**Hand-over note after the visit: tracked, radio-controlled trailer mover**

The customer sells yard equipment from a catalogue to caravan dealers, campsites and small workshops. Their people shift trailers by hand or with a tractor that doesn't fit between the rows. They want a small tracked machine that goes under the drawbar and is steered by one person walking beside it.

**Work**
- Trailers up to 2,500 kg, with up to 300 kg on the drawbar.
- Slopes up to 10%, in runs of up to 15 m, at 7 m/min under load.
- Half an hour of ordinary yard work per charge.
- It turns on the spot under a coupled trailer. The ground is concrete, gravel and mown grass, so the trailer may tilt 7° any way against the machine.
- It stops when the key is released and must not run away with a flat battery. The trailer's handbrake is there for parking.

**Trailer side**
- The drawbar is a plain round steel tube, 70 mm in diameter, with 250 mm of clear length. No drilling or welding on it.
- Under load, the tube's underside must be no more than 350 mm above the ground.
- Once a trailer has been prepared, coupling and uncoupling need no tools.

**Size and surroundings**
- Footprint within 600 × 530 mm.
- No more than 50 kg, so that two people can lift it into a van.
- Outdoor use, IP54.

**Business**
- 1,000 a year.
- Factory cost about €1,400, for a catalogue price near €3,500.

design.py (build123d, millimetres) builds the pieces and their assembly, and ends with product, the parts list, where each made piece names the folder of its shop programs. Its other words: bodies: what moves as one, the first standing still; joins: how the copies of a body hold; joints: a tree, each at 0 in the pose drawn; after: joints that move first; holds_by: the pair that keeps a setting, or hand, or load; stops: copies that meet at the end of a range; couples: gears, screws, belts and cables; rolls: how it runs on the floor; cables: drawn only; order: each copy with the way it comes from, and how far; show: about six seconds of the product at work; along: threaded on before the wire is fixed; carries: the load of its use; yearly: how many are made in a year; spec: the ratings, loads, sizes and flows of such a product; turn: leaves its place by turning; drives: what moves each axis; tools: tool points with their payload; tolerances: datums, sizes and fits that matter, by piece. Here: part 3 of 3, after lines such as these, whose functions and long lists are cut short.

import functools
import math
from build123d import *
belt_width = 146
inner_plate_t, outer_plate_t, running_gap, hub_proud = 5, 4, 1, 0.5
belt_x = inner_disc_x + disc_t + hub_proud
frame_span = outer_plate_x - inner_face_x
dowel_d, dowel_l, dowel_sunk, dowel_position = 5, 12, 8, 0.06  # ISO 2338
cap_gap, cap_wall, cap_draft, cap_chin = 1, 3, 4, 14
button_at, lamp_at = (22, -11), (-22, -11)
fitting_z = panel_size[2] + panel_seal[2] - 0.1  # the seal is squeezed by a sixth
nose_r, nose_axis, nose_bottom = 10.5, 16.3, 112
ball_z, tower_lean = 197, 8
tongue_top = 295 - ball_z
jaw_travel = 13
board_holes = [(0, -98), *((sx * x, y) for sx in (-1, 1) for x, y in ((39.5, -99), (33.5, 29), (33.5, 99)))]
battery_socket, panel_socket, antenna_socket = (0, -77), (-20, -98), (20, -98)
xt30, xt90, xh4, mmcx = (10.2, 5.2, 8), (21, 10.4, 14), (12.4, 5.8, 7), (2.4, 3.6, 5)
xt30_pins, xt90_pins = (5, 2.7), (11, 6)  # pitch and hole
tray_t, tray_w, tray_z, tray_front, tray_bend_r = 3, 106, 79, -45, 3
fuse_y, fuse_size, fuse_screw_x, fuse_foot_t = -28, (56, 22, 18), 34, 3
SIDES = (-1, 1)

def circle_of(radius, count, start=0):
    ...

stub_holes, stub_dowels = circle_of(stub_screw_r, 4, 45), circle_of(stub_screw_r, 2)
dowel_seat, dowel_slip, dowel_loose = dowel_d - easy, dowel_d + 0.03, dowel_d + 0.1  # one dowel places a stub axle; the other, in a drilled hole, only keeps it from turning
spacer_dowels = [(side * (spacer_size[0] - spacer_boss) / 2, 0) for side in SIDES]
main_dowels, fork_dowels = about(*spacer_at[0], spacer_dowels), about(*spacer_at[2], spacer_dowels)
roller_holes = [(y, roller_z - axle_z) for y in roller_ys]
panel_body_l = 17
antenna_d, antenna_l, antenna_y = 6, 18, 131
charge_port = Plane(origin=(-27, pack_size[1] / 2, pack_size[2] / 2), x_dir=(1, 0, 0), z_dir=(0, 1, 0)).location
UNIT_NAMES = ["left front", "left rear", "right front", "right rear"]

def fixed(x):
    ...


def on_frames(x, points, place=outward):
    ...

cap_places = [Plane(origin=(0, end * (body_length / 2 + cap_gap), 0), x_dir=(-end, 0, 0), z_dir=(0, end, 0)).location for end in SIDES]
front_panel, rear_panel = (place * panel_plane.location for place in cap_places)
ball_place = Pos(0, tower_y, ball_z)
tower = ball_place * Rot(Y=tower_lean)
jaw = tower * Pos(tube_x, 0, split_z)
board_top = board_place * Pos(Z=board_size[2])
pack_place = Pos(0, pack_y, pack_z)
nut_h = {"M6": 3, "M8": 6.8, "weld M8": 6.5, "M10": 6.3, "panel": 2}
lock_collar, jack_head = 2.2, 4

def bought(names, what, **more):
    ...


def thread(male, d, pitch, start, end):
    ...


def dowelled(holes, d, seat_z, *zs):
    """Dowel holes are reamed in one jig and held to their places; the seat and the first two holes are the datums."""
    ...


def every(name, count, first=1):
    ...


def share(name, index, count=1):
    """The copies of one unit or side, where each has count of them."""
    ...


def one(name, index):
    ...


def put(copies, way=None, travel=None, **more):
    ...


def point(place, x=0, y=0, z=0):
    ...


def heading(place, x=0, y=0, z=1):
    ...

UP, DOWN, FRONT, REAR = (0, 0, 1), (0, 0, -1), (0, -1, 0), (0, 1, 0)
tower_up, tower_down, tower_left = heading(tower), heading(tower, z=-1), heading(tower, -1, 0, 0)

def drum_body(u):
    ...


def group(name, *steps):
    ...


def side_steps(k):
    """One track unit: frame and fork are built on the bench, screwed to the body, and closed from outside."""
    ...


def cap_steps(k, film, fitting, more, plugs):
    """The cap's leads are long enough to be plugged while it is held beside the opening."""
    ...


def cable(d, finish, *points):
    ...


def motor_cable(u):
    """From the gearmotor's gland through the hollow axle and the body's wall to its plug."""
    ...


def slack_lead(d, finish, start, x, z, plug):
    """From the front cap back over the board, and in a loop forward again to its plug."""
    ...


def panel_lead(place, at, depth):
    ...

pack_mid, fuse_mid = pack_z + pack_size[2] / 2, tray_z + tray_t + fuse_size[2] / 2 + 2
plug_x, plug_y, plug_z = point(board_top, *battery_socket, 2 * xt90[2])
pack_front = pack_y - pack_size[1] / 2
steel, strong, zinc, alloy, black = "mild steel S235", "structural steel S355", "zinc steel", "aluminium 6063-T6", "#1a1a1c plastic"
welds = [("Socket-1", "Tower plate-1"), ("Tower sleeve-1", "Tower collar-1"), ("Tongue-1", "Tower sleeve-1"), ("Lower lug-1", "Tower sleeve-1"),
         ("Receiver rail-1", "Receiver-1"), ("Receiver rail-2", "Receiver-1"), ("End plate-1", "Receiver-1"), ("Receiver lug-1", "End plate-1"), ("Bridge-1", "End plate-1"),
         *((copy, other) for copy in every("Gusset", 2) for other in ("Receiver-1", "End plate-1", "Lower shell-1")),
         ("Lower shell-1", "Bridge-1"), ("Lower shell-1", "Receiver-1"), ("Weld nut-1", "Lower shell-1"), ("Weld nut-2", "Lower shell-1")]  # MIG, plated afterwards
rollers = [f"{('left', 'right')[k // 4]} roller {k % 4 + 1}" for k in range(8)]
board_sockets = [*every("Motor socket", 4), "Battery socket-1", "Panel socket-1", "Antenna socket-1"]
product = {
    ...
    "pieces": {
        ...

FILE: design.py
        **bought("Clamp bolt", "ISO4017 M10x30", finish=zinc), **bought("Set bolt", "ISO4017 M8x25", finish=zinc), **bought("Jam nut", "ISO4032 M8", finish=zinc),
        **bought("Clamp nut", "all-metal lock nut DIN 980 V M10", material="steel", finish=zinc, threads=[thread(False, 10, 1.5, (0, 0, 0), (0, 0, nut_h["M10"] + lock_collar))]),
        **bought("Weld nut", "hexagon weld nut DIN 929 M8", material="mild steel", finish=zinc, threads=[thread(False, 8, 1.25, (0, 0, 0), (0, 0, nut_h["weld M8"]))]),
    },
    "tolerances": {
        **{f"{hand} inner {name}": dowelled(pins, dowel_slip, seat_z, inner_plate_t / 2)
           for hand, seat_z in (("Left", 0), ("Right", inner_plate_t)) for name, pins in (("plate", main_dowels), ("fork", fork_dowels))},
        **{f"Outer {name}": dowelled(pins, dowel_slip, 0, outer_plate_t / 2) for name, pins in (("plate", main_dowels), ("fork", fork_dowels))},
        "Stub axle": dowelled(stub_dowels, dowel_seat, 0, dowel_sunk / 2),
        "Spacer": dowelled(spacer_dowels, dowel_seat, 0, dowel_sunk / 2, frame_span - dowel_sunk / 2),
    },
    "bodies": {
        "chassis": ["Body-1"],
        **{f"{name} drum": drum_body(u) for u, name in enumerate(UNIT_NAMES)},
        **{name: [one("Roller", k), one("Roller bearing outer ring", k), one("Roller bearing outer ring", k + 8)] for k, name in enumerate(rollers)},
        "tower": [*(f"{name}-1" for name in ("Swivel inner ring", "Pivot stud", "Tower collar", "Tower set screw", "Tower sleeve", "Tongue", "Lower lug", "Ring pin", "Pin ring",
                                             "Receiver", "End plate", "Receiver lug", "Bridge", "Lower shell")),
                  *(copy for name in ("Receiver rail", "Gusset", "Weld nut", "Jam nut", "Set bolt") for copy in every(name, 2))],
        "upper shell": ["Upper shell-1", *every("Clamp bolt", 4), *every("Clamp nut", 4)],
    },
    "joins": [
        *[[a, b, "weld"] for a, b in welds],
        *[[one("Track", k), one("Track cord", k), "overmould"] for k in range(2)],
        *[[one(a, u), one(b, u), "press"] for u in range(4) for a, b in (
            ("Main bearing outer ring", "Inner hub"), ("End bearing inner ring", "Drive hub"), ("Lip seal", "Inner hub"), ("Seal collar", "Stub axle"), ("Cable grommet", "Stub axle"))],
        *[[copy, "Body-1", "press"] for copy in every("Cable grommet", 4, 5)],
        *[[one("Axle dowel", k), one("Stub axle", k // 2), "press"] for k in range(8)],
        *[[one("Spacer dowel", k), one("Spacer", (0, 2, 3, 5)[k // 2 % 4]), "press"] for k in range(16)],
        *[[one("Roller axle", k), f"{('Left', 'Right')[k // 4]} inner plate-1", "press"] for k in range(8)],
        *[[one("Roller bearing outer ring", k), one("Roller", k % 8), "press"] for k in range(16)],
        *[[one(a, u), one(b, u), "snap"] for u in range(4) for a, b in (("Hub circlip", "Inner hub"), ("Journal circlip", "Drive hub"))], ["Swivel circlip-1", "Socket-1", "snap"],
        *[[copy, "Board carrier-1", "press"] for copy in every("Standoff", len(board_holes))],
        *[[copy, "Controller board-1", "solder"] for copy in board_sockets],
        *[[copy.replace("socket", "plug"), copy, "press"] for copy in board_sockets], ["Charge plug-1", "Battery pack-1", "press"],
        # Lamp and antenna are set in sealant; films, gaskets and pads are self-adhesive
        *[[a, b, "glue"] for a, b in (("Front panel-1", "End cap-1"), ("Rear panel-1", "End cap-2"), ("Indicator lamp-1", "End cap-1"), ("Antenna-1", "End cap-1"), ("Cap gasket-1", "End cap-1"),
                                      ("Cap gasket-2", "End cap-2"), ("Thermal pad-1", "Board carrier-1"), ("Battery pad-1", "Battery tray-1"))],
        *[[copy, "Upper shell-1", "rests"] for copy in every("Clamp nut", 4)],
        ["Pivot stud-1", "Swivel inner ring-1", "glue"],  # retaining compound: the stud stays up while the tower is changed
        ["Ring pin-1", "Tongue-1", "rests"],  # its sprung ring also swings down round the lugs and keeps it in
    ],
    "joints": [
        *[{"name": name, "type": "hinge", "on": "chassis", "moves": f"{name} drum", "at": point(place), "axis": [1, 0, 0]} for name, place in zip(UNIT_NAMES, fixed(belt_x + belt_width / 2))],
        *[{"name": name, "type": "hinge", "on": "chassis", "moves": name, "at": point(place), "axis": [1, 0, 0]} for name, place in zip(rollers, on_frames(belt_x + belt_width / 2, roller_holes))],
        {"name": "tower", "type": "ball", "on": "chassis", "moves": "tower", "at": point(tower), "axis": tower_up, "range": {"lean": [0, 2 * tower_lean], "tilt": [-tower_lean, tower_lean], "turn": [-180, 180]},
         "after": {"tower.lean": tower_lean}, "holds_by": "load"},
        {"name": "jaw", "type": "slide", "on": "tower", "moves": "upper shell", "at": point(jaw), "axis": tower_up, "range": [0, jaw_travel], "holds_by": "load"},
    ],
    "stops": [*[{"joint": "tower.lean", "at": at, "between": ["Tower collar-1", "Socket-1"]} for at in (0, 2 * tower_lean)],
              {"joint": "jaw", "at": 0, "between": ["Upper shell-1", "Lower shell-1"]}, {"joint": "jaw", "at": jaw_travel, "between": ["Clamp bolt-1", "Lower shell-1"]}],
    "couples": [  # the rear drums have gearmotors of their own, and the track keeps each in step with its front drum
        *[{"follows": UNIT_NAMES[2 * k + 1], "drive": UNIT_NAMES[2 * k], "between": share("Drum", k, 2)[::-1], "belt": one("Track", k)} for k in range(2)],
        *[{"follows": name, "drive": UNIT_NAMES[k // 4 * 2], "between": [one("Roller", k), one("Drum", k // 4 * 2)], "belt": one("Track", k // 4)} for k, name in enumerate(rollers)],
    ],
    # 40 N m at each drum pulls 2.85 kN in all, at 20 rpm and 7 m/min; the speed listed is the unloaded one, 9 m/min.
    # At rest, switched off or without power, two relays short the windings. There is no friction brake: on the rated slope it creeps at 0.7 m/min, until the trailer's handbrake is set.
    # No cut-out lies in a motor's leads, as it would open the brake too. The controller guards the windings by the bridges' current: after 3 minutes at full pull, or as much heat, it stops and brakes until they have cooled.
    "drives": [{"joint": name, "by": [one("Gearmotor", u), one("Gearmotor shaft", u)], "rated": 40, "peak": 60, "speed": 153} for u, name in enumerate(UNIT_NAMES)],
    "rolls": {"along": [0, -1, 0], "wheels": [[name, one("Drum", u)] for u, name in enumerate(UNIT_NAMES)]},
    "tools": [{"on": "Tongue-1", "at": point(tower, z=tongue_top), "payload_kg": 300}],
    "carries": [{"on": ["Lower shell-1"], "newtons": 2943}],
    # 14.8 V, 43 A at full pull and 66 A at peak torque: 80 A pack, 70 A fuse, 6 mm2 silicone leads, XT90 plug, board.
    # Switched 14.8 V, 0.15 A: a resettable fuse and the latching power button feed both relay coils and the 3.3 V regulator (30 mA: controller, radio, lamp).
    # The button is the stop on the machine: opening it drops the relays, which part the motors from the bridges and short them, whatever the controller does.
    # Left gearmotors: bridge U1 and U2 and relay K1, 11 A each and 16.5 at peak, by 2 x 1.5 mm2 cables through the hollow axles to XT30 plugs. Right gearmotors: U3, U4 and K2, likewise.
    # Power button and lamp: two twin leads to J6. Antenna: a coaxial lead to J7. Both sockets lie 26 inside the front opening.
    # Charging, 16.8 V 2 A: rear socket to a plug in the pack. In work the stop is the hold-to-run key of the handset, which isn't drawn.
    "cables": [
        *[motor_cable(u) for u in range(4)],
        cable(5.5, "red plastic", ((20, pack_front, pack_mid + 12), FRONT), ((20, fuse_y + 19, pack_mid + 12), FRONT), ((20, fuse_y, tray_z + tray_t + fuse_size[2]), DOWN)),
        cable(5.5, "red plastic", ((0, fuse_y - fuse_size[1] / 2, fuse_mid), FRONT), ((0, plug_y + 25.5, plug_z + 22), FRONT), ((plug_x, plug_y + xt90_pins[0] / 2, plug_z), DOWN)),
        cable(5.5, "black plastic", ((-24, pack_front, pack_mid + 5), FRONT), ((0, -70, pack_mid + 5), FRONT), ((0, plug_y + 18, pack_mid + 5), FRONT), ((plug_x, plug_y - xt90_pins[0] / 2, plug_z + 12), DOWN),
              ((plug_x, plug_y - xt90_pins[0] / 2, plug_z), DOWN)),
        cable(3.5, "black plastic", (point(pack_place * charge_port, z=xt30[2]), REAR), ((-12, 184, pack_mid), (1, 0, 0)), ((20, 184, pack_mid), (1, 0, 0)), ((34, 197, pack_mid), REAR),
              ((20, 210, pack_mid), (-1, 0, 0)), ((-8, 210, pack_mid + 2), (-1, 0, 0)), (panel_lead(rear_panel, button_at, panel_body_l - fitting_z)[0], heading(rear_panel))),
        *[slack_lead(2.5, "grey plastic", panel_lead(front_panel, at, depth), x, z, point(board_top, panel_socket[0] + dx, panel_socket[1], 2 * xh4[2]))
          for at, depth, x, z, dx in ((button_at, panel_body_l - fitting_z, -8, 124, 2.5), (lamp_at, cap_wall + 5, -12.5, 122, -2.5))],
        slack_lead(1.4, "black plastic", (point(cap_places[0], 0, antenna_y, nose_axis + 3), (0, 0.6, -0.8)), 11, 124, point(board_top, *antenna_socket, 2 * mmcx[2])),
    ],
    "order": [
        put("Body-1"), put(every("Nut bar", 4), FRONT, 390),
        group("socket", put("Tower plate-1"), put("Socket-1", UP, 15)), put("@socket", FRONT, 283), put(every("Socket screw", 2), UP, 80), put(every("Deck screw", 4), UP, 20),
        *side_steps(0), *side_steps(1),
        group("board", put("Controller board-1"), put(board_sockets, UP, 10)),
        group("controller", put("Board carrier-1"), put(every("Standoff", len(board_holes)), DOWN, 10), put("Thermal pad-1", UP, 10), put("@board", UP, 10), put(every("Board screw", len(board_holes)), UP, 12)),
        put("@controller", FRONT, 250), put(every("Carrier screw", 4), DOWN, 15), put(every("Motor plug", 4), path=[[0, 0, 30], [0, -90, 0]]),
        group("battery", put("Battery tray-1"), put("Battery pad-1", UP, 10), put("Battery pack-1", UP, 10), put("Battery strap-1", UP, 50), put(every("Strap screw", 2), UP, 12),
              put("Fuse holder-1", UP, 10), put(every("Fuse holder screw", 2), UP, 12)),
        put("@battery", REAR, 280), put("Tray screw-1", REAR, 20), put("Battery plug-1", path=[[0, 0, 30], [0, -90, 0]]),
        *cap_steps(0, "Front panel-1", "Power button-1", ["Indicator lamp-1", "Antenna-1"], put(["Panel plug-1", "Antenna plug-1"], path=[[0, 0, 15], [0, -50, 0]])),
        *cap_steps(1, "Rear panel-1", "Charge socket-1", [], put("Charge plug-1", REAR, 80)),
        group("swivel", put(["Swivel outer ring-1", "Swivel inner ring-1"]), put("Pivot stud-1", tower_down, 70)), put("@swivel", UP, 45), put("Swivel circlip-1", UP, 45),
        *[put(one("Socket set screw", k), (x, y, 0), 12) for k, (x, y) in enumerate(circle_of(1, 4, -90))],
        group("tower", put("Tower sleeve-1"), put("Tower collar-1", tower_down, 15), put("Lower lug-1", tower_left, 15), put("Tongue-1", tower_up, 10)),
        put("@tower", tower_up, 35), put("Tower set screw-1", FRONT, 20),
        group("bracket", put("Receiver-1"), put(every("Receiver rail", 2), tower_down, 20), put("End plate-1", tower_left, 10), put("Receiver lug-1", tower_left, 15), put(every("Gusset", 2), tower_up, 25),
              put("Lower shell-1", tower_up, 35), put("Bridge-1", FRONT, 160), put(every("Weld nut", 2), tower_down, 10), put(every("Jam nut", 2), tower_down, 10),
              put(every("Set bolt", 2), tower_down, 30), put("Upper shell-1", tower_up, 20), put(every("Clamp nut", 4), tower_up, 15), put(every("Clamp bolt", 4), tower_down, 35)),
        put("@bracket", tower_left, 130), put(["Ring pin-1", "Pin ring-1"], tower_up, 50),
    ],
    "show": [
        {"move": {"tower.lean": tower_lean, "jaw": jaw_travel}, "seconds": 1},
        {"move": {"roll": 300}, "seconds": 2, "steady": True},
        {"move": {"roll": 0, "tower.turn": 180}, "seconds": 2.5},
        {"move": {"tower.lean": 0, "jaw": 0}, "seconds": 0.8},
    ],
    "spec": {"size": [476, 540, None], "grams": 41670, "volts": 14.8, "watts": 300, "run_hours": 0.5, "ip": 54, "use": "outdoor",
             "loads": [*[{"on": "Socket-1", "newtons": 2850, "way": [0, way, 0], "at": point(ball_place)} for way in SIDES], {"joint": "left front", "newton_metres": 40}]},
}
